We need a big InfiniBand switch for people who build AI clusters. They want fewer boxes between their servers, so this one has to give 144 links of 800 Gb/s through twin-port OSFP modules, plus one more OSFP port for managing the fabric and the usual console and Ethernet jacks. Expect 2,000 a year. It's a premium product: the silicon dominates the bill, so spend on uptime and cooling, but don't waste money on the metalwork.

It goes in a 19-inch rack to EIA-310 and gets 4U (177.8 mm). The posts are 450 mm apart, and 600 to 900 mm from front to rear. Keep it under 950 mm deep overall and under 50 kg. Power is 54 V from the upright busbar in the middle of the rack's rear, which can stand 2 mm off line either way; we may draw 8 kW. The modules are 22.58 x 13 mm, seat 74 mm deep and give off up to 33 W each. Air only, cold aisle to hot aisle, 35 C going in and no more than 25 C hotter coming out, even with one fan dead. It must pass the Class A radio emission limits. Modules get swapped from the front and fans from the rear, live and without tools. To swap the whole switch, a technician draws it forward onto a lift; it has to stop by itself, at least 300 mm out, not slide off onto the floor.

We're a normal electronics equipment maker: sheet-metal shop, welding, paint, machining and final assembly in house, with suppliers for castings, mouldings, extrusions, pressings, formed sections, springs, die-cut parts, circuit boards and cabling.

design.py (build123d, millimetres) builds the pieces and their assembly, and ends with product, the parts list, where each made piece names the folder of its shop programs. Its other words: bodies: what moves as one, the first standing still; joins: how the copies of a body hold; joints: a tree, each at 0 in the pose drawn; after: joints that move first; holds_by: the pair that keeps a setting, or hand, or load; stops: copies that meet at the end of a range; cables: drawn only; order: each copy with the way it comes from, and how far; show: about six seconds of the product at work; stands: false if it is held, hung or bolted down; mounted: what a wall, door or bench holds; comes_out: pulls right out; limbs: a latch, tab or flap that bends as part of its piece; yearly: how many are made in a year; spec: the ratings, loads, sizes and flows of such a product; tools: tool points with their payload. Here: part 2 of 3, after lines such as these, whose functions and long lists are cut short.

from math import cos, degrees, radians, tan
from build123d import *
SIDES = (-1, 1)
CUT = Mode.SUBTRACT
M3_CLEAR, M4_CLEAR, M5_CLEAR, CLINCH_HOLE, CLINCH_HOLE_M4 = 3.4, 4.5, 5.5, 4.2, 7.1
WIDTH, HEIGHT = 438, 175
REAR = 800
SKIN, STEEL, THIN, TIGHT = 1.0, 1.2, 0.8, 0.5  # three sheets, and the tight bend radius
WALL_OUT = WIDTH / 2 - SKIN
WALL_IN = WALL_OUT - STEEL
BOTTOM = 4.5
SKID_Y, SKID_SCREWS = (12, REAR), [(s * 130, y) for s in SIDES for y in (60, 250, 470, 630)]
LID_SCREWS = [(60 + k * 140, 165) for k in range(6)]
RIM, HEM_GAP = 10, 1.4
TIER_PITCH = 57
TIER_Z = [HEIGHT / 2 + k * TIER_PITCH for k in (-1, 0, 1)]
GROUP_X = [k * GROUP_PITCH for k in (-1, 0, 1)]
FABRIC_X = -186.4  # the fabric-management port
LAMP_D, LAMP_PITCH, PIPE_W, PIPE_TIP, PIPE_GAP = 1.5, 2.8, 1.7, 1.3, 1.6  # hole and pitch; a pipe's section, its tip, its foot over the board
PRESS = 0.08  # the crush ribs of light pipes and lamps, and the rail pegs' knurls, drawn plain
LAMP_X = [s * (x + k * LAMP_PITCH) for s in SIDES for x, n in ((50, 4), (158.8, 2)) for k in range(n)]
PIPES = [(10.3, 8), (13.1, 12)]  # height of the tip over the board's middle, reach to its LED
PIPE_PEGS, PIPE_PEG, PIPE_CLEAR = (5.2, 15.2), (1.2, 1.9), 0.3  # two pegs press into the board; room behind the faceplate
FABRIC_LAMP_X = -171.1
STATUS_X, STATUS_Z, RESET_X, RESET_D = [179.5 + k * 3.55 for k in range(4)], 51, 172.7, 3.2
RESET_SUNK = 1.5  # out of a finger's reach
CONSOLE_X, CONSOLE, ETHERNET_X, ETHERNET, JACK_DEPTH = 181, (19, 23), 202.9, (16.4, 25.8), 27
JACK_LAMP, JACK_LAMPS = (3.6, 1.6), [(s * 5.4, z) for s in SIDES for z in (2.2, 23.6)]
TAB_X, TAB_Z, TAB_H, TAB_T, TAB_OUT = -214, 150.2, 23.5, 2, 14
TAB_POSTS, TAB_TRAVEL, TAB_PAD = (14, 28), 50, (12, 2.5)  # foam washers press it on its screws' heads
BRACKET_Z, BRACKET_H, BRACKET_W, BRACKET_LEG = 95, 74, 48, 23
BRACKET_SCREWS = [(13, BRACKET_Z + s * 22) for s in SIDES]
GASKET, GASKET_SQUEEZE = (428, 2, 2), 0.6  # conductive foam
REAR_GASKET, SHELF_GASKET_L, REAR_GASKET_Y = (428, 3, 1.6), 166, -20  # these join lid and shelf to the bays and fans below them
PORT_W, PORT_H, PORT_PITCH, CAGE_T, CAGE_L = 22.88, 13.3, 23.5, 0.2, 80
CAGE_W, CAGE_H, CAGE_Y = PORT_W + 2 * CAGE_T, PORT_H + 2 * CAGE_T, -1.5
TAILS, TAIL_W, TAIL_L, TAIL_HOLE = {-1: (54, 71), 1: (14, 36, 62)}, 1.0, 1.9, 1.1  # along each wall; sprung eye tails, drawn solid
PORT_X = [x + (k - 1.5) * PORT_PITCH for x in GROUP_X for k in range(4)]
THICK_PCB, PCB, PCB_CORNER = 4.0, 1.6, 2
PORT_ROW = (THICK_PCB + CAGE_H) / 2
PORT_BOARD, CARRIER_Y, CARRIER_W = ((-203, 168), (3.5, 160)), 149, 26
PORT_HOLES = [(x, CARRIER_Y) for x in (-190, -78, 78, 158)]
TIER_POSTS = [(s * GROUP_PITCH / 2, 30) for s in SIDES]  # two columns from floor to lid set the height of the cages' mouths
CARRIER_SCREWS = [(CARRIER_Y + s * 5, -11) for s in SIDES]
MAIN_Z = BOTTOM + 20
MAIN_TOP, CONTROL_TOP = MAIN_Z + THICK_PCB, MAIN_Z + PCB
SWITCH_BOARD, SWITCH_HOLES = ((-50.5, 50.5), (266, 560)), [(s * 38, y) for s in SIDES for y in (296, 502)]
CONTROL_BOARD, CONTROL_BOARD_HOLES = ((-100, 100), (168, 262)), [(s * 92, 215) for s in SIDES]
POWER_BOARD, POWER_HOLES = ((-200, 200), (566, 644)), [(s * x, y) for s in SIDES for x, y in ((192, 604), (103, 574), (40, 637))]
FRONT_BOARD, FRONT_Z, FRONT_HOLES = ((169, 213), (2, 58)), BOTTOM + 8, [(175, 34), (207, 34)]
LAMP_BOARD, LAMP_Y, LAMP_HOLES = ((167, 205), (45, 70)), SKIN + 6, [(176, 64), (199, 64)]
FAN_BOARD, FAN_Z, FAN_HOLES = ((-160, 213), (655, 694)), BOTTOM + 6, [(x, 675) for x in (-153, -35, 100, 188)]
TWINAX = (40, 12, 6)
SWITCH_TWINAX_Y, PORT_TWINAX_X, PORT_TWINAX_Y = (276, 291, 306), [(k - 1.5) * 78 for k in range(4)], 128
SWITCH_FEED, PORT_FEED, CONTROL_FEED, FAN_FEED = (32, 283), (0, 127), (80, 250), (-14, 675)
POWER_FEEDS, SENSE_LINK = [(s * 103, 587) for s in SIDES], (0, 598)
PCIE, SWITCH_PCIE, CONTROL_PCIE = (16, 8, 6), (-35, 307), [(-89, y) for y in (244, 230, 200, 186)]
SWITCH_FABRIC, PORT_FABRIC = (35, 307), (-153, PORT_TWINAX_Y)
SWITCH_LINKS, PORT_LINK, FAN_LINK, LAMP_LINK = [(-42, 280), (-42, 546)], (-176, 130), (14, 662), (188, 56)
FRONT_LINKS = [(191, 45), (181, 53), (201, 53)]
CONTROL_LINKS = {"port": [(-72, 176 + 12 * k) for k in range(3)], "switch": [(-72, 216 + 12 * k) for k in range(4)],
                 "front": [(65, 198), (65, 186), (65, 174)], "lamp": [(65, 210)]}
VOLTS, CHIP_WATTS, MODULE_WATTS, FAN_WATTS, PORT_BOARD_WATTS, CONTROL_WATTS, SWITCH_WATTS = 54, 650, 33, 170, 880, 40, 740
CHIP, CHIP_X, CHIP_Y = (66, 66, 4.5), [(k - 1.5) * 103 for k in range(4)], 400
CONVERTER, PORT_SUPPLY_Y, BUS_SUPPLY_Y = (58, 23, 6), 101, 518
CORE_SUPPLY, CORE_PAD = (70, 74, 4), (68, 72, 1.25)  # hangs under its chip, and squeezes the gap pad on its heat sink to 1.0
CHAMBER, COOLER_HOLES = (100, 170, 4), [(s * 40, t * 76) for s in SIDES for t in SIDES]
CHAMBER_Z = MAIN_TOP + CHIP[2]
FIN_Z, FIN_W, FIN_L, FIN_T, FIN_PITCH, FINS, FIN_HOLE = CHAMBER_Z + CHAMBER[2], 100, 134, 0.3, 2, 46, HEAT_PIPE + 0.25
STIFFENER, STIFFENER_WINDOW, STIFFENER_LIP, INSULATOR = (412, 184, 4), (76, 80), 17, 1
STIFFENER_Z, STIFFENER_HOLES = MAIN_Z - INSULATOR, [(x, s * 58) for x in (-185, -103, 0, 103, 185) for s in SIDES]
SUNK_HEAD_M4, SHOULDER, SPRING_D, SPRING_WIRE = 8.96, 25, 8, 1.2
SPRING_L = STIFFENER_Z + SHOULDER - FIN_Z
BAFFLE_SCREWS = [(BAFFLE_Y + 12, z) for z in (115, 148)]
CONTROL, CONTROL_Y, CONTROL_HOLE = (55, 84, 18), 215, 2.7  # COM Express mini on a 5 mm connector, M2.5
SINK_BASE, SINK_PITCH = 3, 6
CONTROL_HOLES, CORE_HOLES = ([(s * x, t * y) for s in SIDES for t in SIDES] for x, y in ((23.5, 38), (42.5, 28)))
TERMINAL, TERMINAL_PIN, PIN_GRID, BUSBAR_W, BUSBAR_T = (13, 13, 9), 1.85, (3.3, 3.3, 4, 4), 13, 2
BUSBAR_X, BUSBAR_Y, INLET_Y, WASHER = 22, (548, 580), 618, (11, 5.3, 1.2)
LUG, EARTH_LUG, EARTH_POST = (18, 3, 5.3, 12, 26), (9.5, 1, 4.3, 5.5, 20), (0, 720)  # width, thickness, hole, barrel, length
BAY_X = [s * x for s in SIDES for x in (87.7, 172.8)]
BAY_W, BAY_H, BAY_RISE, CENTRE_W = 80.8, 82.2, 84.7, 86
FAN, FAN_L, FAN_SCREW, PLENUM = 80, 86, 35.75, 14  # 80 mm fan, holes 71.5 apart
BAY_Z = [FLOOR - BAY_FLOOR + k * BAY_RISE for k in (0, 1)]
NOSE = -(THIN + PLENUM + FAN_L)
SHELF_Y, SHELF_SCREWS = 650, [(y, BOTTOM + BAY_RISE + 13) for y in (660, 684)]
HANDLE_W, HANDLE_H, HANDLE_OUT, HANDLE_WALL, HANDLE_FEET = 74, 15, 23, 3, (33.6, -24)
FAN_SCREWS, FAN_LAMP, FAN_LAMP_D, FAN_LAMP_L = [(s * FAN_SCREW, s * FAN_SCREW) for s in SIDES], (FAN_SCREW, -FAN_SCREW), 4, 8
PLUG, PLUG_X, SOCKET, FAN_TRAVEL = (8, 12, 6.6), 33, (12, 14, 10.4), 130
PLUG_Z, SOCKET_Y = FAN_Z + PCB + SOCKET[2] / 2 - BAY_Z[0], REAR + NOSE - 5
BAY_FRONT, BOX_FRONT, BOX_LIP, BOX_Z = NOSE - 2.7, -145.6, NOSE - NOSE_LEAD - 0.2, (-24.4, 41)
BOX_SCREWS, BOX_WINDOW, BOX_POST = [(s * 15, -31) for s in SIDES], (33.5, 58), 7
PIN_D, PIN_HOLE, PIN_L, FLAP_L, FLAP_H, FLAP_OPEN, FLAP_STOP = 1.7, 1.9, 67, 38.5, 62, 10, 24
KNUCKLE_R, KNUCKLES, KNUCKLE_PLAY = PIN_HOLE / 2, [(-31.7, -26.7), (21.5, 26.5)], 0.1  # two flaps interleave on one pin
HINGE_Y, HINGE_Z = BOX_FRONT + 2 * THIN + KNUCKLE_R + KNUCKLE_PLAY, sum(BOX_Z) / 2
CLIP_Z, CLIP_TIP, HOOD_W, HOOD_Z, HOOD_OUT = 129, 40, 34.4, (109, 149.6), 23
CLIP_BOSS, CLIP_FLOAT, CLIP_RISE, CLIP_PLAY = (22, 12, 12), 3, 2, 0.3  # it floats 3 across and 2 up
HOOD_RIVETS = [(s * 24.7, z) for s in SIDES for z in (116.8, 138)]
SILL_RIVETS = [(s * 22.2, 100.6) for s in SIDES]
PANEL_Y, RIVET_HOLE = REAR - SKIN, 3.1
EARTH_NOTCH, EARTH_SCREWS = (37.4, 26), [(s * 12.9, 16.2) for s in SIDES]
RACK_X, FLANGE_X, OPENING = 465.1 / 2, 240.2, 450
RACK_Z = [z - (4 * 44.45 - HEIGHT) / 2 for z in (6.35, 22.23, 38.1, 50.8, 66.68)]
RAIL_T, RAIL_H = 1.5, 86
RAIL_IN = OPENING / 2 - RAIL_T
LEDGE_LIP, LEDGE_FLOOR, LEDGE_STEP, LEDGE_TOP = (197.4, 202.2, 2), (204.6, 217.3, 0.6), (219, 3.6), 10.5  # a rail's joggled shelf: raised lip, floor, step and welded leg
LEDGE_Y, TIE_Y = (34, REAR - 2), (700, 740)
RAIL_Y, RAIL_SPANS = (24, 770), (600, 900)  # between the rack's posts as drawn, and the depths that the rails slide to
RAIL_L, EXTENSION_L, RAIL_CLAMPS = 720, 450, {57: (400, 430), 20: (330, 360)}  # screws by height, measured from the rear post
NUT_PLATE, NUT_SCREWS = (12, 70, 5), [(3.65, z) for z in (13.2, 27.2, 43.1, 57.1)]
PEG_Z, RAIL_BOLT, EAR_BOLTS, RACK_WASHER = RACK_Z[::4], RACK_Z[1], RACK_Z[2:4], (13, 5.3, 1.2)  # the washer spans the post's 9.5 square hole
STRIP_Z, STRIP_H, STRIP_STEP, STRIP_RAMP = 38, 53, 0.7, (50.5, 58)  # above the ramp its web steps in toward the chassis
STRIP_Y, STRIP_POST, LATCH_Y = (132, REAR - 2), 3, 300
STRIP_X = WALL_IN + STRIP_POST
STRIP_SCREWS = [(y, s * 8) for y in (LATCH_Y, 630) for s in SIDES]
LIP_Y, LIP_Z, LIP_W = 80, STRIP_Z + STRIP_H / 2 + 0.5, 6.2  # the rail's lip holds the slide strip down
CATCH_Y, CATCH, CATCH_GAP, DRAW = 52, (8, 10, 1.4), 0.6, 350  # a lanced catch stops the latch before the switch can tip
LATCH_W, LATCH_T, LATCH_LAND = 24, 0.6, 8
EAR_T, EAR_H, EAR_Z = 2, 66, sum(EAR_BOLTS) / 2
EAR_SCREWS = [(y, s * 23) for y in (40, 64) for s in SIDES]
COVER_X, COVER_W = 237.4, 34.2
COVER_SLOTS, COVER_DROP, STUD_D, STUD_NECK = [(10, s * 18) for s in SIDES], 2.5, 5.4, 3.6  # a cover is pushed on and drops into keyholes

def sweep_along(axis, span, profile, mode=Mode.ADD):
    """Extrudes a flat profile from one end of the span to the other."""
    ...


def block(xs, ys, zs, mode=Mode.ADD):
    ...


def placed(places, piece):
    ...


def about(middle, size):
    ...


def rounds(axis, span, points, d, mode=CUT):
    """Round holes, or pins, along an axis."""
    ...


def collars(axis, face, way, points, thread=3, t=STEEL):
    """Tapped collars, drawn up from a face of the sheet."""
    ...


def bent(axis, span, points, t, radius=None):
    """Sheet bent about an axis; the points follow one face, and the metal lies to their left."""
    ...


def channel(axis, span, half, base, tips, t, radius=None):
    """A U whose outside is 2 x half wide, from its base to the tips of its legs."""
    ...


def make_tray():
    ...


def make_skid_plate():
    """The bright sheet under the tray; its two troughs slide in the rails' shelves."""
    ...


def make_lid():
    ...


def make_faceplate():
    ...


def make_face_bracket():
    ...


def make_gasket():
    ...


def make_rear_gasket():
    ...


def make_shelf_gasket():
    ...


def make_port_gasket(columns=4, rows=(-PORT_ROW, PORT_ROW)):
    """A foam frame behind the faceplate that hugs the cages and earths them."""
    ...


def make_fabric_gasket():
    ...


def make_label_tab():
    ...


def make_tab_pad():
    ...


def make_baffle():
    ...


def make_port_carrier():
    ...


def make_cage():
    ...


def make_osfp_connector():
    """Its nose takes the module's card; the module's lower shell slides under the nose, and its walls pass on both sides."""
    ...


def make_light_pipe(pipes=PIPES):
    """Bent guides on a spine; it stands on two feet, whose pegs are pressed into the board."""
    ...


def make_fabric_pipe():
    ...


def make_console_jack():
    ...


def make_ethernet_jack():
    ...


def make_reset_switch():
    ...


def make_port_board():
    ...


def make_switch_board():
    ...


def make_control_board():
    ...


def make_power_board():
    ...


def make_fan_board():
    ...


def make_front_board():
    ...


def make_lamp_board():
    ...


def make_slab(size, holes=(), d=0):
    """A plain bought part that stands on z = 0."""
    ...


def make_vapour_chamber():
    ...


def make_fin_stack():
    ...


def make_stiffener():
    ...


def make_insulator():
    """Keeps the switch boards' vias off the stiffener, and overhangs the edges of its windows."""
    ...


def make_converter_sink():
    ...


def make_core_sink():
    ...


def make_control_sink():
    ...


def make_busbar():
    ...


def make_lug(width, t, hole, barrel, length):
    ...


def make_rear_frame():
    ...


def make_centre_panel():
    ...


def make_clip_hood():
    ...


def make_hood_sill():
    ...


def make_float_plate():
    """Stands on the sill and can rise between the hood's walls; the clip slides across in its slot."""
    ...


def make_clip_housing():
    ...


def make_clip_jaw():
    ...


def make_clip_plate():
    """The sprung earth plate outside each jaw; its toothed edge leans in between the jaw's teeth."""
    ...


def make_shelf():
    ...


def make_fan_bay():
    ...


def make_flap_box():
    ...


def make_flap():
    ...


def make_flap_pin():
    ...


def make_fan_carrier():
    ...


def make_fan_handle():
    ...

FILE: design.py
def make_fan():
    outlet = NOSE + FAN_L
    with BuildPart() as fan:
        block(about(0, FAN), (NOSE, outlet), about(0, FAN))
        chamfer(fan.edges().filter_by(Axis.X), 0.6)
        rounds("y", (NOSE, outlet), [(0, 0)], 77)
        with BuildSketch() as struts:
            Circle(20)
            with PolarLocations(29, 5, 20):
                Rectangle(20.5, 1.5)
        sweep_along("y", (outlet - 6, outlet), struts.sketch)
        with BuildSketch() as guard:
            for r in (33, 27):
                Circle(r)
                Circle(r - 1.2, mode=CUT)
            add(struts.sketch)
        sweep_along("y", (NOSE, NOSE + 1.5), guard.sketch)
        rounds("y", (outlet - 30, outlet), [(0, 0)], 8, Mode.ADD)
        rounds("y", (NOSE, outlet), [(s * FAN_SCREW, t * FAN_SCREW) for s in SIDES for t in SIDES], 4.3)
        block(about(PLUG_X, PLUG[0]), (NOSE - PLUG[1], NOSE), about(PLUG_Z, PLUG[2]))
        chamfer(fan.edges().group_by(Axis.Y)[0], 1)
    return fan.part

def make_fan_rotor():
    length = FAN_L - 10
    with BuildPart() as rotor:
        Cylinder(20, length)
        with PolarLocations(28, 7), Locations((0, 0, 20), (0, 0, -20)):
            Box(17.6, 1.2, 32, rotation=(30, 0, 0))
        rounds("z", (-length / 2, 24 - length / 2), [(0, 0)], 8.1)
    return rotor.part


def make_fan_socket():
    with BuildPart() as socket:
        block(about(0, SOCKET[0]), (-SOCKET[1], 0), about(0, SOCKET[2]))
        block(about(0, PLUG[0] + 0.3), (-8, 0), about(0, PLUG[2] + 0.3), CUT)
        chamfer(socket.faces().sort_by(Axis.Y)[-1].inner_wires()[0].edges(), 1.2)
    return socket.part


# ---- Rails, ears and covers

def rail_member(outside, post, way, length):
    """A web with a flange on the post from which it runs one way."""
    web, end = outside - RAIL_T, post + way * length
    bent("z", (0, RAIL_H), [(web, end), (web, post), (FLANGE_X, post)][::way], RAIL_T)
    rounds("y", about(post, 2 * RAIL_T), [(RACK_X, z) for z in RACK_Z], M5_CLEAR)
    with Locations(*[Pos(RACK_X + x, post, z) * Rot(90 * way, 0, 0) for x, z in NUT_SCREWS]):
        CounterSinkHole(1.2, 2.25, RAIL_T, 90)


def make_right_rail():
    outside, end, top = OPENING / 2, RAIL_Y[0] + RAIL_L, LIP_Z + RAIL_T
    web, root, rise = outside - RAIL_T, CATCH_Y + CATCH_GAP - CATCH[1], CATCH[2]
    with BuildPart() as rail:
        rail_member(outside, RAIL_Y[0], 1, RAIL_L)
        block((web, outside), (LIP_Y - 3, end), (top - 4, RAIL_H), CUT)
        bent("y", (LIP_Y, end), [(outside, top - 6), (outside, top), (outside - LIP_W, top)], RAIL_T)
        for z, (near, far) in RAIL_CLAMPS.items():  # slots
            block((web, outside), (RAIL_Y[0] + RAIL_SPANS[0] - far - 3, RAIL_Y[0] + RAIL_SPANS[1] - near + 3), about(z, M4_CLEAR), CUT)
        for x, mode in ((web, Mode.ADD), (outside, CUT)):  # catch, lanced
            with BuildSketch() as step:
                Polygon((x, root), (x, CATCH_Y), (x - rise, CATCH_Y), (x - rise, root + rise), align=None)
            sweep_along("z", about(STRIP_Z, CATCH[0]), step.sketch, mode)
        block((web, outside), (CATCH_Y, CATCH_Y + CATCH_GAP), about(STRIP_Z, CATCH[0]), CUT)
    return rail.part


def make_left_rail():
    return mirror(make_right_rail(), Plane.YZ)


def make_right_extension():
    """The rail's rear half: it lies outside the front half and is clamped to it through the slots."""
    with BuildPart() as extension:
        rail_member(OPENING / 2 + RAIL_T, RAIL_Y[1], -1, EXTENSION_L)
        collars("x", OPENING / 2 + RAIL_T, 1, CLAMP_SCREWS, 4, RAIL_T)
    return extension.part


def make_left_extension():
    return mirror(make_right_extension(), Plane.YZ)


def make_rail_shelf():
    """Steps down from the rail's web to the floor on which the skid plate slides, and joggles up to its lip."""
    (edge, knee, lip), (inner, outer, floor) = LEDGE_LIP, LEDGE_FLOOR
    section = [(edge, lip), (knee, lip), (inner, floor), (outer, floor), LEDGE_STEP, (RAIL_IN, LEDGE_STEP[1]), (RAIL_IN, LEDGE_TOP)]
    with BuildPart() as shelf:
        bent("y", about(0, LEDGE_Y[1] - LEDGE_Y[0]), section, STEEL)
    return shelf.part


def make_rail_tie():
    """A strap under the lips of both shelves, which keeps them from spreading."""
    _, knee, lip = LEDGE_LIP
    with BuildPart() as tie:
        block(about(0, 2 * knee - 1), TIE_Y, (lip - STEEL, lip))
    return tie.part


def make_rail_latch():
    """A leaf on the slide strip whose window drops over the rail's catch; pressed in, it lets the switch come right out."""
    window = CATCH_Y + DRAW - LATCH_Y
    rise = RAIL_IN - STRIP_X - SKIN - LATCH_T
    with BuildPart() as latch:
        bent("x", about(0, LATCH_W), [(-LATCH_LAND, 0), (LATCH_LAND, 0), (window + LATCH_LAND, rise)], LATCH_T, 10)
        block(about(0, CATCH[0] + 2), (window - CATCH[1] - 4, window), (0, rise + LATCH_T), CUT)
        rounds("z", (0, LATCH_T), [(z, 0) for _, z in STRIP_SCREWS[:2]], M3_CLEAR)
    return latch.part


def make_nut_plate():
    with BuildPart() as plate:
        with BuildSketch() as outline:
            with Locations((FLANGE_X - RACK_X - NUT_PLATE[0] / 2, NUT_PLATE[1] / 2)):
                RectangleRounded(*NUT_PLATE[:2], 1.5)
        sweep_along("y", about(0, NUT_PLATE[2]), outline.sketch)
        rounds("y", about(0, NUT_PLATE[2]), [(0, z) for z in RACK_Z], 5)
        rounds("y", about(0, NUT_PLATE[2]), NUT_SCREWS, 2)
    return plate.part


def make_rail_peg():
    """Fills the rack's 9.5 square hole."""
    with BuildPart() as peg:
        with BuildSketch():
            RectangleRounded(9.2, 9.2, 1)
        extrude(amount=2.5)
        rounds("z", (2.5, 6), [(0, 0)], 6.8, Mode.ADD)
        chamfer(peg.edges().group_by(Axis.Z)[-1], 1.2)
        rounds("z", (-RAIL_T - NUT_PLATE[2], 0), [(0, 0)], 5 + PRESS, Mode.ADD)
    return peg.part


def make_slide_strip():
    middle, (low, top), tips, upper = sum(STRIP_Y) / 2, about(STRIP_Z, STRIP_H), RAIL_IN - 0.2, STRIP_X - STRIP_STEP
    section = [(tips - 0.6, top), (upper, top), (upper, STRIP_RAMP[1]), (STRIP_X, STRIP_RAMP[0]), (STRIP_X, low), (tips, low)]
    with BuildPart() as strip:
        bent("y", [y - middle for y in STRIP_Y], section, SKIN)
        rounds("x", (STRIP_X, tips), [(y - middle, z) for y, z in STRIP_POSTS], M3_CLEAR)
    return strip.part

def make_ear():
    face, lip, slot = RAIL_Y[0] - EAR_T, COVER_X + COVER_W / 2 - SKIN, STUD_NECK + 0.4
    with BuildPart() as ear:
        bent("z", about(0, EAR_H), [(WALL_OUT, 75), (WALL_OUT, face), (lip - EAR_T, face), (lip - EAR_T, 2)], EAR_T)
        rounds("y", (face, RAIL_Y[0]), [(RACK_X, z - EAR_Z) for z in EAR_BOLTS], M5_CLEAR)
        rounds("y", (face, RAIL_Y[0]), [(RACK_X, z - EAR_Z) for z in (RAIL_BOLT, PEG_Z[1])], RACK_WASHER[0] + 1)
        rounds("x", (WALL_OUT, WALL_OUT + EAR_T), EAR_SCREWS, M4_CLEAR)
        for y, z in COVER_SLOTS:  # keyholes, the same either way up
            block((lip - EAR_T, lip), (0, y), about(z, slot), CUT)
            block((lip - EAR_T, lip), about(y, slot), about(z, 2 * COVER_DROP + STUD_NECK), CUT)
    return ear.part


def make_side_cover():
    back, ends = RAIL_Y[0] - EAR_T - 2, COVER_W - 6 * SKIN
    with BuildPart() as cover:
        channel("z", (0, HEIGHT), COVER_W / 2, -RIM, back, SKIN, TIGHT)
        for zs in ((0, 2), (HEIGHT - 2, HEIGHT)):
            block(about(0, ends + 2 * SKIN), (-RIM, 0), zs, CUT)
        bent("x", about(0, ends), [(back - 4, HEIGHT), (-RIM, HEIGHT), (-RIM, 0), (back - 4, 0)], SKIN, TIGHT)
        rounds("x", about(0, COVER_W), COVER_STUDS, STUD_D)
    return cover.part


def make_cover_stud():
    neck_end = -SKIN - EAR_T - 0.2
    with BuildPart() as stud:
        for span, d in (((-SKIN, 0), STUD_D + PRESS), ((neck_end, 0), STUD_NECK), ((neck_end - 1, neck_end), STUD_D - 0.1)):
            rounds("z", span, [(0, 0)], d, Mode.ADD)
    return stud.part


# ---- Standard parts

def make_tube(d, bore, length):
    with BuildPart() as tube:
        rounds("z", (0, length), [(0, 0)], d, Mode.ADD)
        if bore:
            rounds("z", (0, length), [(0, 0)], bore)
    return tube.part


def make_post(length):
    """A hexagon standoff, M3 male and female."""
    with BuildPart() as post:
        with BuildSketch():
            RegularPolygon(2.75, 6, major_radius=False)
        extrude(amount=length)
        rounds("z", (-8, 0), [(0, 0)], 3, Mode.ADD)
        rounds("z", (length - 6, length), [(0, 0)], 3)
    return post.part


def make_cooler_spring():
    return make_tube(SPRING_D, SPRING_D - 2 * SPRING_WIRE, SPRING_L)


def make_screw(d, length, head, height, cross=False, shoulder=0):
    with BuildPart() as screw:
        rounds("z", (shoulder, shoulder + height), [(0, 0)], head, Mode.ADD)
        fillet(screw.edges().group_by(Axis.Z)[-1], 0.6 * height)
        with BuildSketch(Plane.XY.offset(shoulder + height)):
            if cross:
                with PolarLocations(0, 2, 0, 180):
                    Rectangle(0.85 * d, 0.2 * d)
            else:
                RegularPolygon(d / 3, 6, major_radius=False)
        extrude(amount=-0.6 * height, mode=CUT)
        rounds("z", (-length, 0), [(0, 0)], d, Mode.ADD)
        if shoulder:
            rounds("z", (0, shoulder), [(0, 0)], d + 1, Mode.ADD)
    return screw.part


def make_countersunk_screw(d, length):
    with BuildPart() as screw:
        Cone(d / 2, 1.12 * d, 0.62 * d, align=(Align.CENTER, Align.CENTER, Align.MAX))
        rounds("z", (-length, -d / 2), [(0, 0)], d, Mode.ADD)
        with BuildSketch():
            RegularPolygon(0.32 * d, 6, major_radius=False)
        extrude(amount=-0.4 * d, mode=CUT)
    return screw.part


def make_rivet():
    with BuildPart() as rivet:
        with BuildSketch(Plane.XZ):
            with BuildLine():
                Polyline((0, 1.8), (0, -SKIN), (1.5, -SKIN), (1.5, 0), (2.63, 0))
                RadiusArc((0, 1.8), (2.63, 0), 2.82)
            make_face()
        revolve(axis=Axis.Z)
        mirror(about=Plane.XY.offset(-SKIN))
    return rivet.part


# ---- Places that follow from the sizes

LAMPS = [(x, z + s * tip) for x in LAMP_X for z in TIER_Z for s in SIDES for tip, _ in PIPES]
LAMPS += [(FABRIC_LAMP_X, TIER_Z[0] - PIPES[1][0])] + [(x, STATUS_Z) for x in STATUS_X]
CAGE_WALLS = [x + (k - 2) * PORT_PITCH for x in GROUP_X for k in range(5)] + list(about(FABRIC_X, PORT_PITCH))
TAIL_HOLES = [(x, CAGE_Y + y) for x in CAGE_WALLS for s in SIDES for y in TAILS[s]]
PEG_HOLES = [(x, y) for x in [*LAMP_X, FABRIC_LAMP_X] for y in PIPE_PEGS]
CORE_SCREWS = [(x + u, CHIP_Y + v) for x in CHIP_X for u, v in CORE_HOLES]
COOLER_POSTS = [(x + u, CHIP_Y + v) for x in CHIP_X for u, v in COOLER_HOLES]
CONTROL_POSTS = [(x, CONTROL_Y + y) for x, y in CONTROL_HOLES]
WALL_SCREWS = [(y, tier - THICK_PCB / 2 + z) for tier in TIER_Z for y, z in CARRIER_SCREWS] + BAFFLE_SCREWS + SHELF_SCREWS + BRACKET_SCREWS
SWITCH_POSTS = [(x + u, y) for x in CHIP_X for u, y in SWITCH_HOLES]
MAIN_POSTS = SWITCH_POSTS + POWER_HOLES + CONTROL_BOARD_HOLES
SWITCH_TERMINALS, OUTLETS = ([(x + s * BUSBAR_X, y) for x in CHIP_X for s in SIDES] for y in BUSBAR_Y)
INLETS = [(s * BUSBAR_X, INLET_Y) for s in SIDES]
TERMINAL_TOP = MAIN_TOP + TERMINAL[2]
STIFFENER_POSTS, POST_TOP = [(x, CHIP_Y + y) for x, y in STIFFENER_HOLES], STIFFENER_Z - STIFFENER[2]
TIER_TOPS = [z + THICK_PCB / 2 for z in TIER_Z]
TIER_POST_L, LID_POST_L = TIER_PITCH - THICK_PCB, HEIGHT - SKIN - TIER_TOPS[2]
STRIP_POSTS = [(y, STRIP_Z + z) for y, z in STRIP_SCREWS]
CLAMP_SCREWS = [(RAIL_Y[1] - back, z) for z, pair in RAIL_CLAMPS.items() for back in pair]
COVER_STUDS = [(y, EAR_Z + z - COVER_DROP) for y, z in COVER_SLOTS]
FLAP_SWING = 90 - FLAP_OPEN + degrees(KNUCKLE_PLAY / FLAP_L)
TO_FRONT, TO_REAR = Rot(90, 0, 0), Rot(-90, 0, 0)


def sideways(x, points):
    """Places on both side walls, z pointing outward."""
    return [Pos(s * x, y, z) * Rot(0, 90 * s, 0) for s in SIDES for y, z in points]


def end_for_end(span):
    """Places for one long section on both sides."""
    return [Pos(0, sum(span) / 2, 0) * Rot(0, 0, 90 - 90 * s) for s in SIDES]


def upright(z, points):
    return [Pos(x, y, z) for x, y in points]


if __name__ == "__main__":
    ports = [Pos(x, CAGE_Y, z + s * THICK_PCB / 2) * Rot(0, 90 - 90 * s, 0) for z in TIER_Z for s in SIDES for x in PORT_X]
    ports.append(Pos(FABRIC_X, CAGE_Y, TIER_Z[0] - THICK_PCB / 2) * Rot(0, 180, 0))
    tiers = [z - THICK_PCB / 2 for z in TIER_Z]
    bays = [Pos(x, REAR, z) for z in BAY_Z for x in BAY_X]
    hinges = [bay * Pos(0, HINGE_Y, HINGE_Z) for bay in bays]
    chips = [(x, CHIP_Y) for x in CHIP_X]
    port_supplies = [Pos(x, PORT_SUPPLY_Y, z + THICK_PCB) for z in tiers for x in GROUP_X]
    bus_supplies = [Pos(x, BUS_SUPPLY_Y, MAIN_TOP) for x in CHIP_X]
    core_supplies = [Pos(x, y, MAIN_Z) * Rot(0, 180, 0) for x, y in chips]
    core_sinks = [Pos(x, y, POST_TOP) * Rot(0, 180, 0) for x, y in chips]
    terminals = upright(TERMINAL_TOP + BUSBAR_T, SWITCH_TERMINALS + OUTLETS) + upright(TERMINAL_TOP + LUG[1], INLETS)
    rail_ends = [(s, y, way) for s in SIDES for y, way in zip(RAIL_Y, SIDES)]
    jack_z, clip = FRONT_Z + PCB, Pos(0, PANEL_Y, CLIP_Z)
    reset = Pos(RESET_X, LAMP_Y, STATUS_Z) * TO_FRONT
    rail_bolts = [Pos(s * RACK_X, RAIL_Y[0], RAIL_BOLT) * TO_FRONT for s in SIDES]  # the rear plates' tapped holes take the rack's own screws
    board_screws = [*[p for z in TIER_TOPS[:2] for p in upright(z, PORT_HOLES)], *upright(MAIN_TOP, SWITCH_POSTS + POWER_HOLES)]
    strip_screws = [Pos(s * (STRIP_X + SKIN + LATCH_T * (y == LATCH_Y)), y, z) * Rot(0, 90 * s, 0) for s in SIDES for y, z in STRIP_POSTS]
    short_screws = [*upright(jack_z, FRONT_HOLES), *[p for k in (0, 1) for p in upright(FAN_Z + PCB + k * BAY_RISE, FAN_HOLES)],
                    *[Pos(x, LAMP_Y + PCB, z) * TO_REAR for x, z in LAMP_HOLES], *[Pos(5 - WALL_OUT, y, TAB_Z) * Rot(0, 90, 0) for y in TAB_POSTS],
                    *upright(CONTROL_TOP, CONTROL_BOARD_HOLES)]
    assembly = Compound(children=[
        make_tray(),  # Tray-1
        make_skid_plate(),  # Skid plate-1
        make_lid(),  # Lid-1
        make_faceplate(),  # Faceplate-1
        *placed([Pos(0, 0, BRACKET_Z) * Rot(0, 90 - 90 * s, 0) for s in SIDES], make_face_bracket()),  # Face bracket
        *placed([Pos(0, SKIN + GASKET[1] / 2 - GASKET_SQUEEZE, z - GASKET[2] / 2) for z in (BOTTOM, HEIGHT - SKIN)], make_gasket()),  # Gasket
        Pos(0, REAR + REAR_GASKET_Y, HEIGHT - SKIN - REAR_GASKET[2]) * make_rear_gasket(),  # Rear gasket-1
        *placed([Pos(s * sum(BAY_X[2:]) / 2, REAR + REAR_GASKET_Y, BOTTOM + BAY_RISE - REAR_GASKET[2]) for s in SIDES], make_shelf_gasket()),  # Shelf gasket
        *placed([Pos(x, SKIN, z) for z in TIER_Z for x in GROUP_X], make_port_gasket()),  # Port gasket
        Pos(FABRIC_X, SKIN, TIER_Z[0] - PORT_ROW) * make_fabric_gasket(),  # Fabric gasket-1
        Pos(TAB_X, 0, TAB_Z) * make_label_tab(),  # Label tab-1
        *placed([Pos(-WALL_IN, y, TAB_Z) * Rot(0, 90, 0) for y in TAB_POSTS], make_tab_pad()),  # Tab pad
        make_baffle(),  # Baffle-1
        *placed([Pos(0, CARRIER_Y, z) for z in tiers], make_port_carrier()),  # Port carrier
        *placed([Pos(0, 0, z) for z in tiers], make_port_board()),  # Port board
        *placed(ports, make_cage()),  # OSFP cage
        *placed(ports, make_osfp_connector()),  # OSFP connector
        *placed(port_supplies, make_slab(CONVERTER)),  # Port converter
        *placed([Pos(x, 0, z) * Rot(0, 90 - 90 * s, 0) for z in TIER_Z for s in SIDES for x in LAMP_X], make_light_pipe()),  # Light pipe
        Pos(FABRIC_LAMP_X, 0, TIER_Z[0]) * Rot(0, 180, 0) * make_fabric_pipe(),  # Fabric light pipe-1
        Pos(0, 0, FRONT_Z) * make_front_board(),  # Front board-1
        Pos(CONSOLE_X, -0.5, jack_z) * make_console_jack(),  # Console jack-1
        Pos(ETHERNET_X, -0.5, jack_z) * make_ethernet_jack(),  # Ethernet jack-1
        *placed([Pos(ETHERNET_X + x, 1.5, jack_z + z) * TO_FRONT for x, z in JACK_LAMPS], make_slab((*JACK_LAMP, 2))),  # Jack lamp
        Pos(0, LAMP_Y + PCB, 0) * TO_FRONT * make_lamp_board(),  # Lamp board-1
        *placed([Pos(x, 0, STATUS_Z) * TO_REAR for x in STATUS_X], make_tube(LAMP_D + PRESS, 0, 5.5)),  # Status light pipe
        reset * make_reset_switch(),  # Reset switch-1
        reset * Pos(0, 0, 2.5) * make_tube(2.6, 0, 4.5 - RESET_SUNK),  # Reset button-1
        *placed([Pos(x, 0, MAIN_Z) for x in CHIP_X], make_switch_board()),  # Switch board
        Pos(0, CHIP_Y, STIFFENER_Z) * make_stiffener(),  # Stiffener-1
        Pos(0, CHIP_Y, STIFFENER_Z) * make_insulator(),  # Insulator-1
        *placed(upright(MAIN_TOP, chips), make_slab(CHIP)),  # Switch chip
        *placed(core_supplies, make_slab(CORE_SUPPLY)),  # Core converter
        *placed(core_sinks, make_core_sink()),  # Core heat sink
        *placed(upright(POST_TOP, chips), make_slab(CORE_PAD)),  # Core pad
        *placed(bus_supplies, make_slab(CONVERTER)),  # Bus converter
        *placed([p * Pos(0, 0, CONVERTER[2]) for p in port_supplies + bus_supplies], make_converter_sink()),  # Converter heat sink
        *placed(upright(CHAMBER_Z, chips), make_vapour_chamber()),  # Vapour chamber
        *placed(upright(FIN_Z, chips), make_fin_stack()),  # Fin stack
        *placed(upright(FIN_Z, COOLER_POSTS), make_cooler_spring()),  # Cooler spring
        *placed(upright(STIFFENER_Z, COOLER_POSTS), make_screw(4, 4, 9, 3, shoulder=SHOULDER)),  # Shoulder screw
        Pos(0, 0, MAIN_Z) * make_control_board(),  # Control board-1
        Pos(0, CONTROL_Y, CONTROL_TOP) * make_slab(CONTROL, CONTROL_HOLES, CONTROL_HOLE),  # Control module-1
        Pos(0, CONTROL_Y, CONTROL_TOP + CONTROL[2]) * make_control_sink(),  # Control heat sink-1
        Pos(0, 0, MAIN_Z) * make_power_board(),  # Power board-1
        *placed(upright(MAIN_TOP, SWITCH_TERMINALS + OUTLETS + INLETS), make_slab(TERMINAL, [(0, 0)], 5)),  # Power terminal
        *placed([Pos(x, sum(BUSBAR_Y) / 2, TERMINAL_TOP) for x, _ in OUTLETS], make_busbar()),  # Busbar
        *placed(upright(TERMINAL_TOP, INLETS), make_lug(*LUG)),  # Cable lug
        Pos(*EARTH_POST, POST_TOP) * make_lug(*EARTH_LUG),  # Earth lug-1
        Pos(0, REAR, 0) * make_rear_frame(),  # Rear frame-1
        Pos(0, PANEL_Y, 0) * make_centre_panel(),  # Centre panel-1
        Pos(0, PANEL_Y, 0) * make_clip_hood(),  # Clip hood-1
        Pos(0, PANEL_Y, 0) * make_hood_sill(),  # Hood sill-1
        clip * Pos(0, CLIP_PLAY / 2, 0) * make_float_plate(),  # Float plate-1
        clip * make_clip_housing(),  # Busbar clip-1
        *placed([clip, clip * Rot(0, 180, 0)], make_clip_jaw()),  # Clip contact
        *placed([clip, clip * Rot(0, 180, 0)], make_clip_plate()),  # Clip earth plate
        Pos(0, 0, BOTTOM + BAY_RISE) * make_shelf(),  # Shelf-1
        *placed(bays, make_fan_bay()),  # Fan bay
        *placed(bays, make_flap_box()),  # Flap box
        *placed([hinge * Rot(0, turn, 0) * Rot(0, 0, 180 - FLAP_OPEN) for hinge in hinges for turn in (180, 0)], make_flap()),  # Flap
        *placed([bay * Pos(0, HINGE_Y, BOX_Z[1]) for bay in bays], make_flap_pin()),  # Flap pin
        *placed([Pos(0, 0, FAN_Z + k * BAY_RISE) for k in (0, 1)], make_fan_board()),  # Fan board
        *placed([bay * Pos(PLUG_X, SOCKET_Y - REAR, PLUG_Z) for bay in bays], make_fan_socket()),  # Fan socket
        *placed(bays, make_fan_carrier()),  # Fan carrier
        *placed(bays, make_fan_handle()),  # Fan handle
        *placed(bays, make_fan()),  # Fan

        *placed([bay * Pos(0, NOSE + FAN_L / 2 - 2, 0) * TO_FRONT for bay in bays], make_fan_rotor()),  # Fan rotor
        *placed([bay * Pos(FAN_LAMP[0], -FAN_LAMP_L, FAN_LAMP[1]) * TO_REAR for bay in bays], make_tube(FAN_LAMP_D + PRESS, 0, FAN_LAMP_L)),  # Fan lamp
        make_left_rail(),  # Left rail-1
        make_right_rail(),  # Right rail-1
        make_left_extension(),  # Left rail extension-1
        make_right_extension(),  # Right rail extension-1
        *placed(end_for_end(LEDGE_Y), make_rail_shelf()),  # Rail shelf
        make_rail_tie(),  # Rail tie-1
        *placed(sideways(STRIP_X + SKIN, [(LATCH_Y, STRIP_Z)]), make_rail_latch()),  # Rail latch
        *placed([Pos(s * RACK_X, y - way * (RAIL_T + NUT_PLATE[2] / 2), 0) * Rot(0, 0, 90 - 90 * s) for s, y, way in rail_ends], make_nut_plate()),  # Nut plate
        *placed([Pos(s * RACK_X, y, z) * Rot(-90 * way, 0, 0) for s, y, way in rail_ends for z in PEG_Z], make_rail_peg()),  # Rail peg
        *placed(end_for_end(STRIP_Y), make_slide_strip()),  # Slide strip
        *placed([Pos(0, 0, EAR_Z) * Rot(0, 90 - 90 * s, 0) for s in SIDES], make_ear()),  # Ear
        *placed([Pos(s * COVER_X, 0, 0) for s in SIDES], make_side_cover()),  # Side cover
        *placed(sideways(COVER_X + COVER_W / 2, COVER_STUDS), make_cover_stud()),  # Cover stud
        *placed(upright(BOTTOM, STIFFENER_POSTS + [EARTH_POST]), make_tube(CLINCH_HOLE_M4, 4, POST_TOP - BOTTOM)),  # Heavy standoff
        *placed(upright(BOTTOM, TIER_POSTS), make_tube(CLINCH_HOLE, 3, tiers[0] - BOTTOM)),  # Tier standoff
        *placed([p for z in TIER_TOPS[:2] for p in upright(z, TIER_POSTS)], make_post(TIER_POST_L)),  # Tier post
        *placed(upright(TIER_TOPS[2], TIER_POSTS + PORT_HOLES), make_post(LID_POST_L)),  # Lid post
        *placed(upright(BOTTOM, MAIN_POSTS), make_tube(CLINCH_HOLE, 3, MAIN_Z - BOTTOM)),  # Main standoff
        *placed(upright(BOTTOM, CONTROL_POSTS), make_tube(CLINCH_HOLE, 2.5, MAIN_Z - BOTTOM)),  # Control standoff
        *placed(upright(BOTTOM, FRONT_HOLES), make_tube(CLINCH_HOLE, 3, 8)),  # Front standoff
        *placed([p for k in (0, 1) for p in upright(BOTTOM + k * BAY_RISE, FAN_HOLES)], make_tube(CLINCH_HOLE, 3, FAN_Z - BOTTOM)),  # Fan standoff
        *placed([Pos(x, SKIN, z) * TO_REAR for x, z in LAMP_HOLES], make_tube(CLINCH_HOLE, 3, 6)),  # Lamp standoff
        *placed([Pos(-WALL_OUT, y, TAB_Z) * Rot(0, 90, 0) for y in TAB_POSTS], make_tube(CLINCH_HOLE, 3, 5)),  # Tab post
        *placed(sideways(WALL_IN, STRIP_POSTS), make_tube(CLINCH_HOLE, 3, STRIP_POST)),  # Strip post
        *placed(board_screws, make_screw(3, 8, 5.6, 2.4, cross=True)),  # Board screw
        *placed([sink * Pos(x, y, SINK_BASE) for sink in core_sinks for x, y in CORE_HOLES], make_screw(3, 6, 5.6, 2.4, cross=True)),  # Sink screw
        *placed(short_screws, make_screw(3, 5, 5.6, 2.4, cross=True)),  # Short screw
        *placed(upright(CONTROL_TOP + CONTROL[2] + SINK_BASE, CONTROL_POSTS), make_screw(2.5, 30, 5, 2.1, cross=True)),  # Control screw
        *placed([Pos(x, PANEL_Y - SKIN, z) * TO_REAR for x, z in EARTH_SCREWS], make_screw(3, 6, 5.6, 2.4, cross=True)),  # Earth screw
        *placed(sideways(WALL_OUT, WALL_SCREWS), make_screw(3, 5, 5.7, 1.65)),  # Wall screw
        *placed(sideways(WIDTH / 2, LID_SCREWS), make_screw(3, 4, 5.7, 1.65)),  # Lid screw
        *placed([p * Rot(180, 0, 0) for p in upright(BOTTOM - THIN, SKID_SCREWS)], make_screw(3, 4, 5.7, 1.65)),  # Skid screw
        *placed(strip_screws, make_screw(3, 5, 5.7, 1.65)),  # Strip screw
        *placed([bay * Pos(x, BOX_LIP, z) * TO_REAR for bay in bays for x, z in BOX_SCREWS], make_screw(3, 5, 5.7, 1.65)),  # Box screw
        *placed(upright(STIFFENER_Z, STIFFENER_POSTS), make_countersunk_screw(4, 10)),  # Stiffener screw
        Pos(*EARTH_POST, POST_TOP + EARTH_LUG[1]) * make_screw(4, 6, 7.6, 2.2),  # Lug screw-1
        *placed([p * Rot(180, 0, 0) for p in sideways(RAIL_IN, CLAMP_SCREWS)], make_screw(4, 6, 7.6, 2.2)),  # Clamp screw
        *placed(sideways(WALL_OUT + EAR_T, [(y, EAR_Z + z) for y, z in EAR_SCREWS]), make_screw(4, 6, 7.6, 2.2)),  # Ear screw
        *placed([Pos(s * RACK_X, RAIL_Y[0] - EAR_T, z) * TO_FRONT for s in SIDES for z in EAR_BOLTS], make_screw(5, 12, 9.5, 2.75)),  # Rack screw
        *placed(rail_bolts, make_tube(*RACK_WASHER)),  # Rack washer
        *placed([p * Pos(0, 0, RACK_WASHER[2]) for p in rail_bolts], make_screw(5, 12, 9.5, 2.75)),  # Rail screw
        *placed(terminals, make_tube(*WASHER)),  # Terminal washer
        *placed([p * Pos(0, 0, WASHER[2]) for p in terminals], make_screw(5, 10, 9.5, 2.75)),  # Terminal screw
        *placed([Pos(s * (RACK_X + x), y, z) * Rot(-90 * way, 0, 0) for s, y, way in rail_ends for x, z in NUT_SCREWS], make_countersunk_screw(2, 5)),  # Nut plate screw
        *placed([bay * Pos(x, NOSE - THIN, z) * TO_FRONT for bay in bays for x, z in FAN_SCREWS], make_screw(5, 12, 7.5, 2.2, cross=True)),  # Fan screw
        *placed([bay * Pos(x, -THIN, 0) * TO_FRONT for bay in bays for x in HANDLE_FEET], make_screw(2.9, 9.5, 5.5, 2.4, cross=True)),  # Handle screw
        *placed([Pos(x, REAR, z) * TO_REAR for x, z in HOOD_RIVETS + SILL_RIVETS], make_rivet()),  # Rivet
    ])


# ---- Product

UP, DOWN, LEFT, RIGHT, FRONT, BACK = [0, 0, 1], [0, 0, -1], [-1, 0, 0], [1, 0, 0], [0, -1, 0], [0, 1, 0]


def names(piece, *numbers):
    """names("Rail", 2) is Rail-1 and Rail-2; names("Rail", 3, 4) is Rail-3 to Rail-4."""
    first, last = (1, *numbers)[-2:]
    return [f"{piece}-{n}" for n in range(first, last + 1)]


def made(folder, material, finish, **more):
    return {"folder": folder, "material": material, "finish": finish, **more}


def bought(name, material, finish, grams, **more):
    return {"bought": name, "material": material, "finish": finish, "grams": grams, **more}


def thread(male, d, pitch, start, end):
    return {"male": male, "d": d, "pitch": pitch, "from": start, "to": end}


def put(copies, way=None, travel=0):
    return {"put": copies, "from": way, "travel": travel} if way else {"put": copies}


def both_sides(copies, travel=30):
    """The first half goes in from the left, the second from the right."""
    half = len(copies) // 2
    return [put(copies[:half], LEFT, travel), put(copies[half:], RIGHT, travel)]


def wall_screws(first, last):
    return both_sides(names("Wall screw", first, last) + names("Wall screw", first + len(WALL_SCREWS), last + len(WALL_SCREWS)))


def row_steps(k, travel):
    """One row's fan board, and over it four flap boxes that are built on the bench."""
    row = range(4 * k - 3, 4 * k + 1)
    boxes = [{"group": f"box {n}", "steps": [put([f"Flap box-{n}"]), *[{"put": [flap], "path": [[8 * s, 0, 0], [0, 45, 0]]} for flap, s in zip(names("Flap", 2 * n - 1, 2 * n), SIDES)],
                                             put([f"Flap pin-{n}"], UP, 70)]} for n in row]
    return [{"group": f"fan board {k}", "steps": [put([f"Fan board-{k}"]), put(names("Fan socket", row[0], row[-1]), UP, 20)]},
            {"put": [f"@fan board {k}"], "path": [[0, -2, 0], [0, 0, travel]]}, put(names("Short screw", 4 * k - 1, 4 * k + 2), UP, 15),
            *boxes, *[put([f"@box {n}"], UP, travel) for n in row], put(names("Box screw", 8 * k - 7, 8 * k), BACK, 15)]


def rail_steps():
    """In the rack the rails are bolted up first, and the switch slides onto them from a lift"""
    steps = [put(["Rail tie-1"]), put(names("Rail shelf", 2), UP, 15), *both_sides(["Left rail-1", "Right rail-1"])]
    for k, (side, outward, inward) in enumerate((("Left", LEFT, RIGHT), ("Right", RIGHT, LEFT))):
        steps += [put([f"{side} rail extension-1"], outward, 30), put(names("Clamp screw", 4 * k + 1, 4 * k + 4), inward, 15)]
        for n, way in ((2 * k + 1, FRONT), (2 * k + 2, BACK)):
            steps += [put([f"Nut plate-{n}"], outward, 30), put(names("Nut plate screw", 4 * n - 3, 4 * n), way, 10), put(names("Rail peg", 2 * n - 1, 2 * n), way, 10)]
    steps += [put(names("Rack washer", 2), FRONT, 10), put(names("Rail screw", 2), FRONT, 15)]
    return [{"group": "rails", "steps": steps}, put(["@rails"], BACK, 800)]


def cover_steps(n, outward):
    return [{"group": f"cover {n}", "steps": [put([f"Side cover-{n}"]), put(names("Cover stud", 2 * n - 1, 2 * n), outward, 10)]},
            {"put": [f"@cover {n}"], "path": [[0, 0, COVER_DROP], [0, -40, 0]]}]


def tier_steps(k):
    """One port board with its cages, on its carrier and the posts below it."""
    low, high = 24 * k + 1, 24 * k + 13
    fabric = [] if k else [73]
    steps = [put([f"Port board-{k + 1}"]), *[put(names(piece, 3 * k + 1, 3 * k + 3), UP, 30) for piece in ("Port converter", "Converter heat sink")]]
    for first, way, more in ((low, DOWN, fabric), (high, UP, [])):
        steps.append(put([f"OSFP connector-{n}" for n in [*range(first, first + 12), *more]], way, 30))
        steps.append(put([f"OSFP cage-{n}" for n in [*range(first, first + 12, 2), *more]], way, 30))
        steps.append(put([f"OSFP cage-{n}" for n in range(first + 1, first + 12, 2)], way, 30))
        steps.append(put(names("Light pipe", first, first + 11) + ["Fabric light pipe-1"] * len(more), way, 20))
    fixings = names("Board screw", 4 * k + 1, 4 * k + 4) + names("Tier post", 2 * k + 1, 2 * k + 2) if k < 2 else names("Lid post", 6)
    return [{"group": f"tier {k + 1}", "steps": steps}, put([f"Port carrier-{k + 1}"], UP, 190), *wall_screws(2 * k + 1, 2 * k + 2),
            put([f"@tier {k + 1}"], UP, 190), put(fixings, UP, 20)]


def switch_parts(n):
    return [f"Switch chip-{n}", f"Bus converter-{n}", *names("Power terminal", 2 * n - 1, 2 * n), f"Core converter-{n}"]


def module_steps(n):
    steps = [put([f"Fan carrier-{n}"]), put([f"Fan handle-{n}"], BACK, 40), put(names("Handle screw", 2 * n - 1, 2 * n), FRONT, 15),
             put([f"Fan-{n}", f"Fan rotor-{n}"], RIGHT, 90), put(names("Fan screw", 2 * n - 1, 2 * n), FRONT, 15), put([f"Fan lamp-{n}"], BACK, 20)]
    return [{"group": f"fan {n}", "steps": steps}, put([f"@fan {n}"], BACK, FAN_TRAVEL)]


def cable(d, points, ways, end=None, on="chassis"):
    bodies = [on] * (len(points) - 1) + [end or on]
    return {"d": d, "finish": "black rubber", "through": [[body, list(at), way] for body, at, way in zip(bodies, points, ways)]}


def lead(d, *points, out=UP, onto=DOWN):
    """A cable that leaves one plug, passes some points, and arrives at another."""
    return cable(d, points, [out, *[list(Vector(b) - Vector(a)) for a, b in zip(points, points[2:])], onto])


def cables():
    feed, link = 11, 4  # heights of the two kinds of header
    fans, boss = [FAN_Z + PCB + k * BAY_RISE for k in (0, 1)], PANEL_Y - CLIP_BOSS[2]
    feeds = [(x + SWITCH_FEED[0], SWITCH_FEED[1], MAIN_TOP + feed) for x in CHIP_X]
    control = {use: [(*at, CONTROL_TOP + link) for at in places] for use, places in CONTROL_LINKS.items()}
    # to the busbar clip: both poles, its sense contact and its earth plates
    leads = [cable(10.5, [(x, y + LUG[4], TERMINAL_TOP + LUG[3] / 2), (x / 2, 745, BAY_Z[0] + BAY_RISE / 2), (x / 4, boss, CLIP_Z)], [BACK, UP, BACK], "clip")
             for x, y in INLETS]
    leads += [cable(2, [(*SENSE_LINK, MAIN_TOP + 6), (0, 700, 70), (0, 735, 100), (0, boss, CLIP_Z + 5)], [UP, BACK, UP, BACK], "clip"),
              cable(4, [(0, EARTH_POST[1] + EARTH_LUG[4], POST_TOP + EARTH_LUG[3] / 2), (0, 765, 80), (0, boss, CLIP_Z - 5)], [BACK, UP, BACK], "clip")]
    leads.append(lead(7, feeds[1], (30, 272, 60), (*CONTROL_FEED, CONTROL_TOP + feed)))
    # PCIe and a management bus from the control board to each chip
    for x, at, bus in zip(CHIP_X, CONTROL_PCIE, control["switch"]):
        leads += [lead(4, (*at, CONTROL_TOP + PCIE[2]), ((at[0] + x) / 2, 270, 85), (x + SWITCH_PCIE[0], SWITCH_PCIE[1], MAIN_TOP + PCIE[2])),
                  lead(2, bus, ((bus[0] + x) / 2 - 20, 266, 80), (x + SWITCH_LINKS[0][0], SWITCH_LINKS[0][1], MAIN_TOP + link))]
    # each port board: twinax to all four chips and 54 V, which leave it level toward the rear, and its bus
    for top, y, source, bus in zip(TIER_TOPS, SWITCH_TWINAX_Y, (feeds[3], feeds[2], feeds[0]), control["port"]):
        leads += [lead(8, (u, PORT_TWINAX_Y + TWINAX[1] / 2, top + 4), ((u + x) / 2, 230, max(top, 80)), (x, y, MAIN_TOP + TWINAX[2]), out=BACK)
                  for u, x in zip(PORT_TWINAX_X, CHIP_X)]
        leads.append(lead(7, source, (source[0] / 3, 215, max(top, 95)), (source[0] / 7, 165, top + 10),
                          (PORT_FEED[0], PORT_FEED[1] + 16, top + feed / 2), onto=FRONT))
        leads.append(lead(3, bus, (PORT_LINK[0] + 20, 170, top + 18), (*PORT_LINK, top + link)))
    # the fabric-management port, to the first chip's management lanes
    leads.append(lead(4, (PORT_FABRIC[0], PORT_FABRIC[1] + PCIE[1] / 2, TIER_TOPS[0] + 3), (-140, 240, 65),
                      (CHIP_X[0] + SWITCH_FABRIC[0], SWITCH_FABRIC[1], MAIN_TOP + PCIE[2]), out=BACK))
    # each fan board: its bus, which passes under the baffle through a switch board, and 54 V
    for top, x, source in zip(fans, CHIP_X, POWER_FEEDS):
        leads += [lead(2, (x + SWITCH_LINKS[1][0], SWITCH_LINKS[1][1], MAIN_TOP + link), (-20, 635, max(top + 25, 60)), (*FAN_LINK, top + link)),
                  lead(4, (*source, MAIN_TOP + feed), (source[0] / 3, 635, max(top + 30, 65)), (*FAN_FEED, top + feed))]
    # each fan's lamp: two wires through the free corner hole of the fan's frame to its plug
    path = [(-FAN_LAMP_L, FAN_LAMP[1]), (NOSE, FAN_LAMP[1]), (NOSE - 2.5, PLUG_Z - PLUG[2] / 2)]
    leads += [cable(0.7, [(x + u, REAR + y, z + v) for y, v in path], [FRONT, FRONT, UP], on=f"module {n}") for n, (x, z) in BAYS for u in about(FAN_LAMP[0], 1.2)]
    # jacks and status lamps
    leads += [lead(3, bus, (x, 168, 50), (x, 90, 45), (x, y, FRONT_Z + PCB + link)) for bus, (x, y) in zip(control["front"], FRONT_LINKS)]
    return [*leads, lead(3, control["lamp"][0], (LAMP_LINK[0], 168, 60), (LAMP_LINK[0], LAMP_Y + PCB + link, LAMP_LINK[1]), onto=FRONT)]


DC01, ZINC, BLACK = "steel DC01", "galvanised steel DX51D", "#1c1c1c paint"
LAMP_GREEN = "#24501c plastic"
FAN_UNIT = f"counter-rotating hot-swap fan 80 x 86 with plug and inlet guard, 54 V {FAN_WATTS} W 200 CFM 2400 Pa"
CLIP_UNIT = "open-rack busbar clip 54 V 150 A with earth fingers and a short sense contact, float 3"
JACK_UNIT = "stacked RJ45 jack 2 x 1, shielded, with magnetics and LEDs"
RESET_UNIT = "reset push switch with a 2.6 plunger, surface mount"
FLOOR_POSTS = [*names("Main standoff", len(MAIN_POSTS)), *names("Control standoff", 4), *names("Front standoff", 2), *names("Fan standoff", 4),
               *names("Tier standoff", 2), *names("Heavy standoff", len(STIFFENER_POSTS) + 1)]
CLIP_PARTS = ["Busbar clip-1", *names("Clip contact", 2), *names("Clip earth plate", 2)]
RAILS = [f"{side} {member}" for side in ("Left", "Right") for member in ("rail", "rail extension")]
BAYS = list(enumerate([(x, z) for z in BAY_Z for x in BAY_X], 1))

FLAPS = [(2 * n - 1 + k, n, [x, REAR + HINGE_Y, z + HINGE_Z], axis) for n, (x, z) in BAYS for k, axis in enumerate((UP, DOWN))]

product = {
    "name": "4U InfiniBand switch, 72 OSFP ports",
    "yearly": 2000,
    "pieces": {
        "Tray": made("tray", DC01, BLACK),
        "Skid plate": made("skid_plate", ZINC, "zinc steel"),
        "Lid": made("lid", DC01, BLACK),
        "Faceplate": made("faceplate", DC01, "#dcd3ab paint"),
        "Face bracket": made("face_bracket", DC01, "#dcd3ab paint"),
        # the gaskets' foam has a conductive skin and an adhesive back
        **{piece: made(piece.lower().replace(" ", "_"), "foam", "dark grey foam") for piece in ("Gasket", "Rear gasket", "Shelf gasket", "Port gasket", "Fabric gasket", "Tab pad")},
        "Label tab": made("label_tab", "ABS", "black plastic"),
        "Baffle": made("baffle", DC01, BLACK),
        "Port carrier": made("port_carrier", ZINC, "zinc steel"),
        "Port board": made("port_board", "FR4", "green"),
        "OSFP cage": made("cage", "stainless steel 304", "blackened steel"),  # quarter-hard, so that its flaps spring
        "Light pipe": made("light_pipe", "PC", LAMP_GREEN),  # light pipes are clear, and take their colour from the LEDs
        "Fabric light pipe": made("fabric_pipe", "PC", LAMP_GREEN),
        "Front board": made("front_board", "FR4", "green"),
        "Lamp board": made("lamp_board", "FR4", "green"),
        "Switch board": made("switch_board", "FR4", "green"),
        "Control board": made("control_board", "FR4", "green"),
        "Power board": made("power_board", "FR4", "green"),
        "Fan board": made("fan_board", "FR4", "green"),
        "Stiffener": made("stiffener", "mild steel S235", "zinc steel"),
        "Insulator": made("insulator", "PC V0", "black plastic"),
        "Fin stack": made("fin_stack", "aluminium 1050-H14", "nickel"),
        "Cooler spring": made("cooler_spring", "spring steel", "steel"),
        **{f"{use} heat sink": made(f"{use.lower()}_sink", "aluminium 6063-T6", "black anodised aluminium") for use in ("Control", "Converter", "Core")},
        "Busbar": made("busbar", "copper", "tin"),
        "Rear frame": made("rear_frame", DC01, BLACK),
        "Centre panel": made("centre_panel", DC01, BLACK),
        "Clip hood": made("clip_hood", DC01, BLACK),
        "Hood sill": made("hood_sill", DC01, BLACK),
        "Float plate": made("float_plate", ZINC, "zinc steel"),
        "Shelf": made("shelf", DC01, BLACK),
        "Fan bay": made("fan_bay", DC01, BLACK),
        "Flap": made("flap", ZINC, "zinc steel"),
        "Flap box": made("flap_box", DC01, "zinc steel"),
        "Fan carrier": made("fan_carrier", DC01, BLACK),
        "Fan handle": made("fan_handle", "PC-ABS V0", "#222222 plastic"),
        **{piece: made(piece.lower().replace(" ", "_"), DC01, "zinc steel") for piece in ("Left rail", "Right rail", "Rail shelf", "Rail tie")},
        **{f"{side} rail extension": made(f"{side.lower()}_rail_extension", ZINC, "zinc steel") for side in ("Left", "Right")},
        "Rail latch": made("rail_latch", "stainless spring steel 301", "stainless steel", flexible=True),
        "Nut plate": made("nut_plate", "mild steel S235", "zinc steel"),
        "Slide strip": made("slide_strip", ZINC, "zinc steel"),
        "Ear": made("ear", DC01, BLACK),
        "Side cover": made("side_cover", DC01, "#2a2a2a paint"),
        # the pins, balls and contacts of bought board parts are not drawn
        "OSFP connector": bought("OSFP connector, 60 contacts at 0.6, surface mount", "LCP", "black plastic", 3),
        "Port converter": bought("land-grid converter module 54 V to 3.3 V 100 A", "epoxy", "black plastic", 30),
        "Bus converter": bought("land-grid converter module 54 V to 12 V 70 A", "epoxy", "black plastic", 30),
        "Core converter": bought("vertical power module 12 V to 0.8 V 900 A", "epoxy", "black plastic", 90),
        "Core pad": bought("thermal gap pad 68 x 72 x 1.25, 6 W/mK", "silicone", "grey rubber", 19),
        "Switch chip": bought(f"InfiniBand switch chip 28.8 Tb/s, ball grid, {CHIP_WATTS} W", "copper", "nickel", 90),
        "Vapour chamber": bought("vapour chamber 100 x 170 x 4 with twelve upright heat pipes 8 x 90", "copper", "copper", 510),  # lies on a film of thermal grease
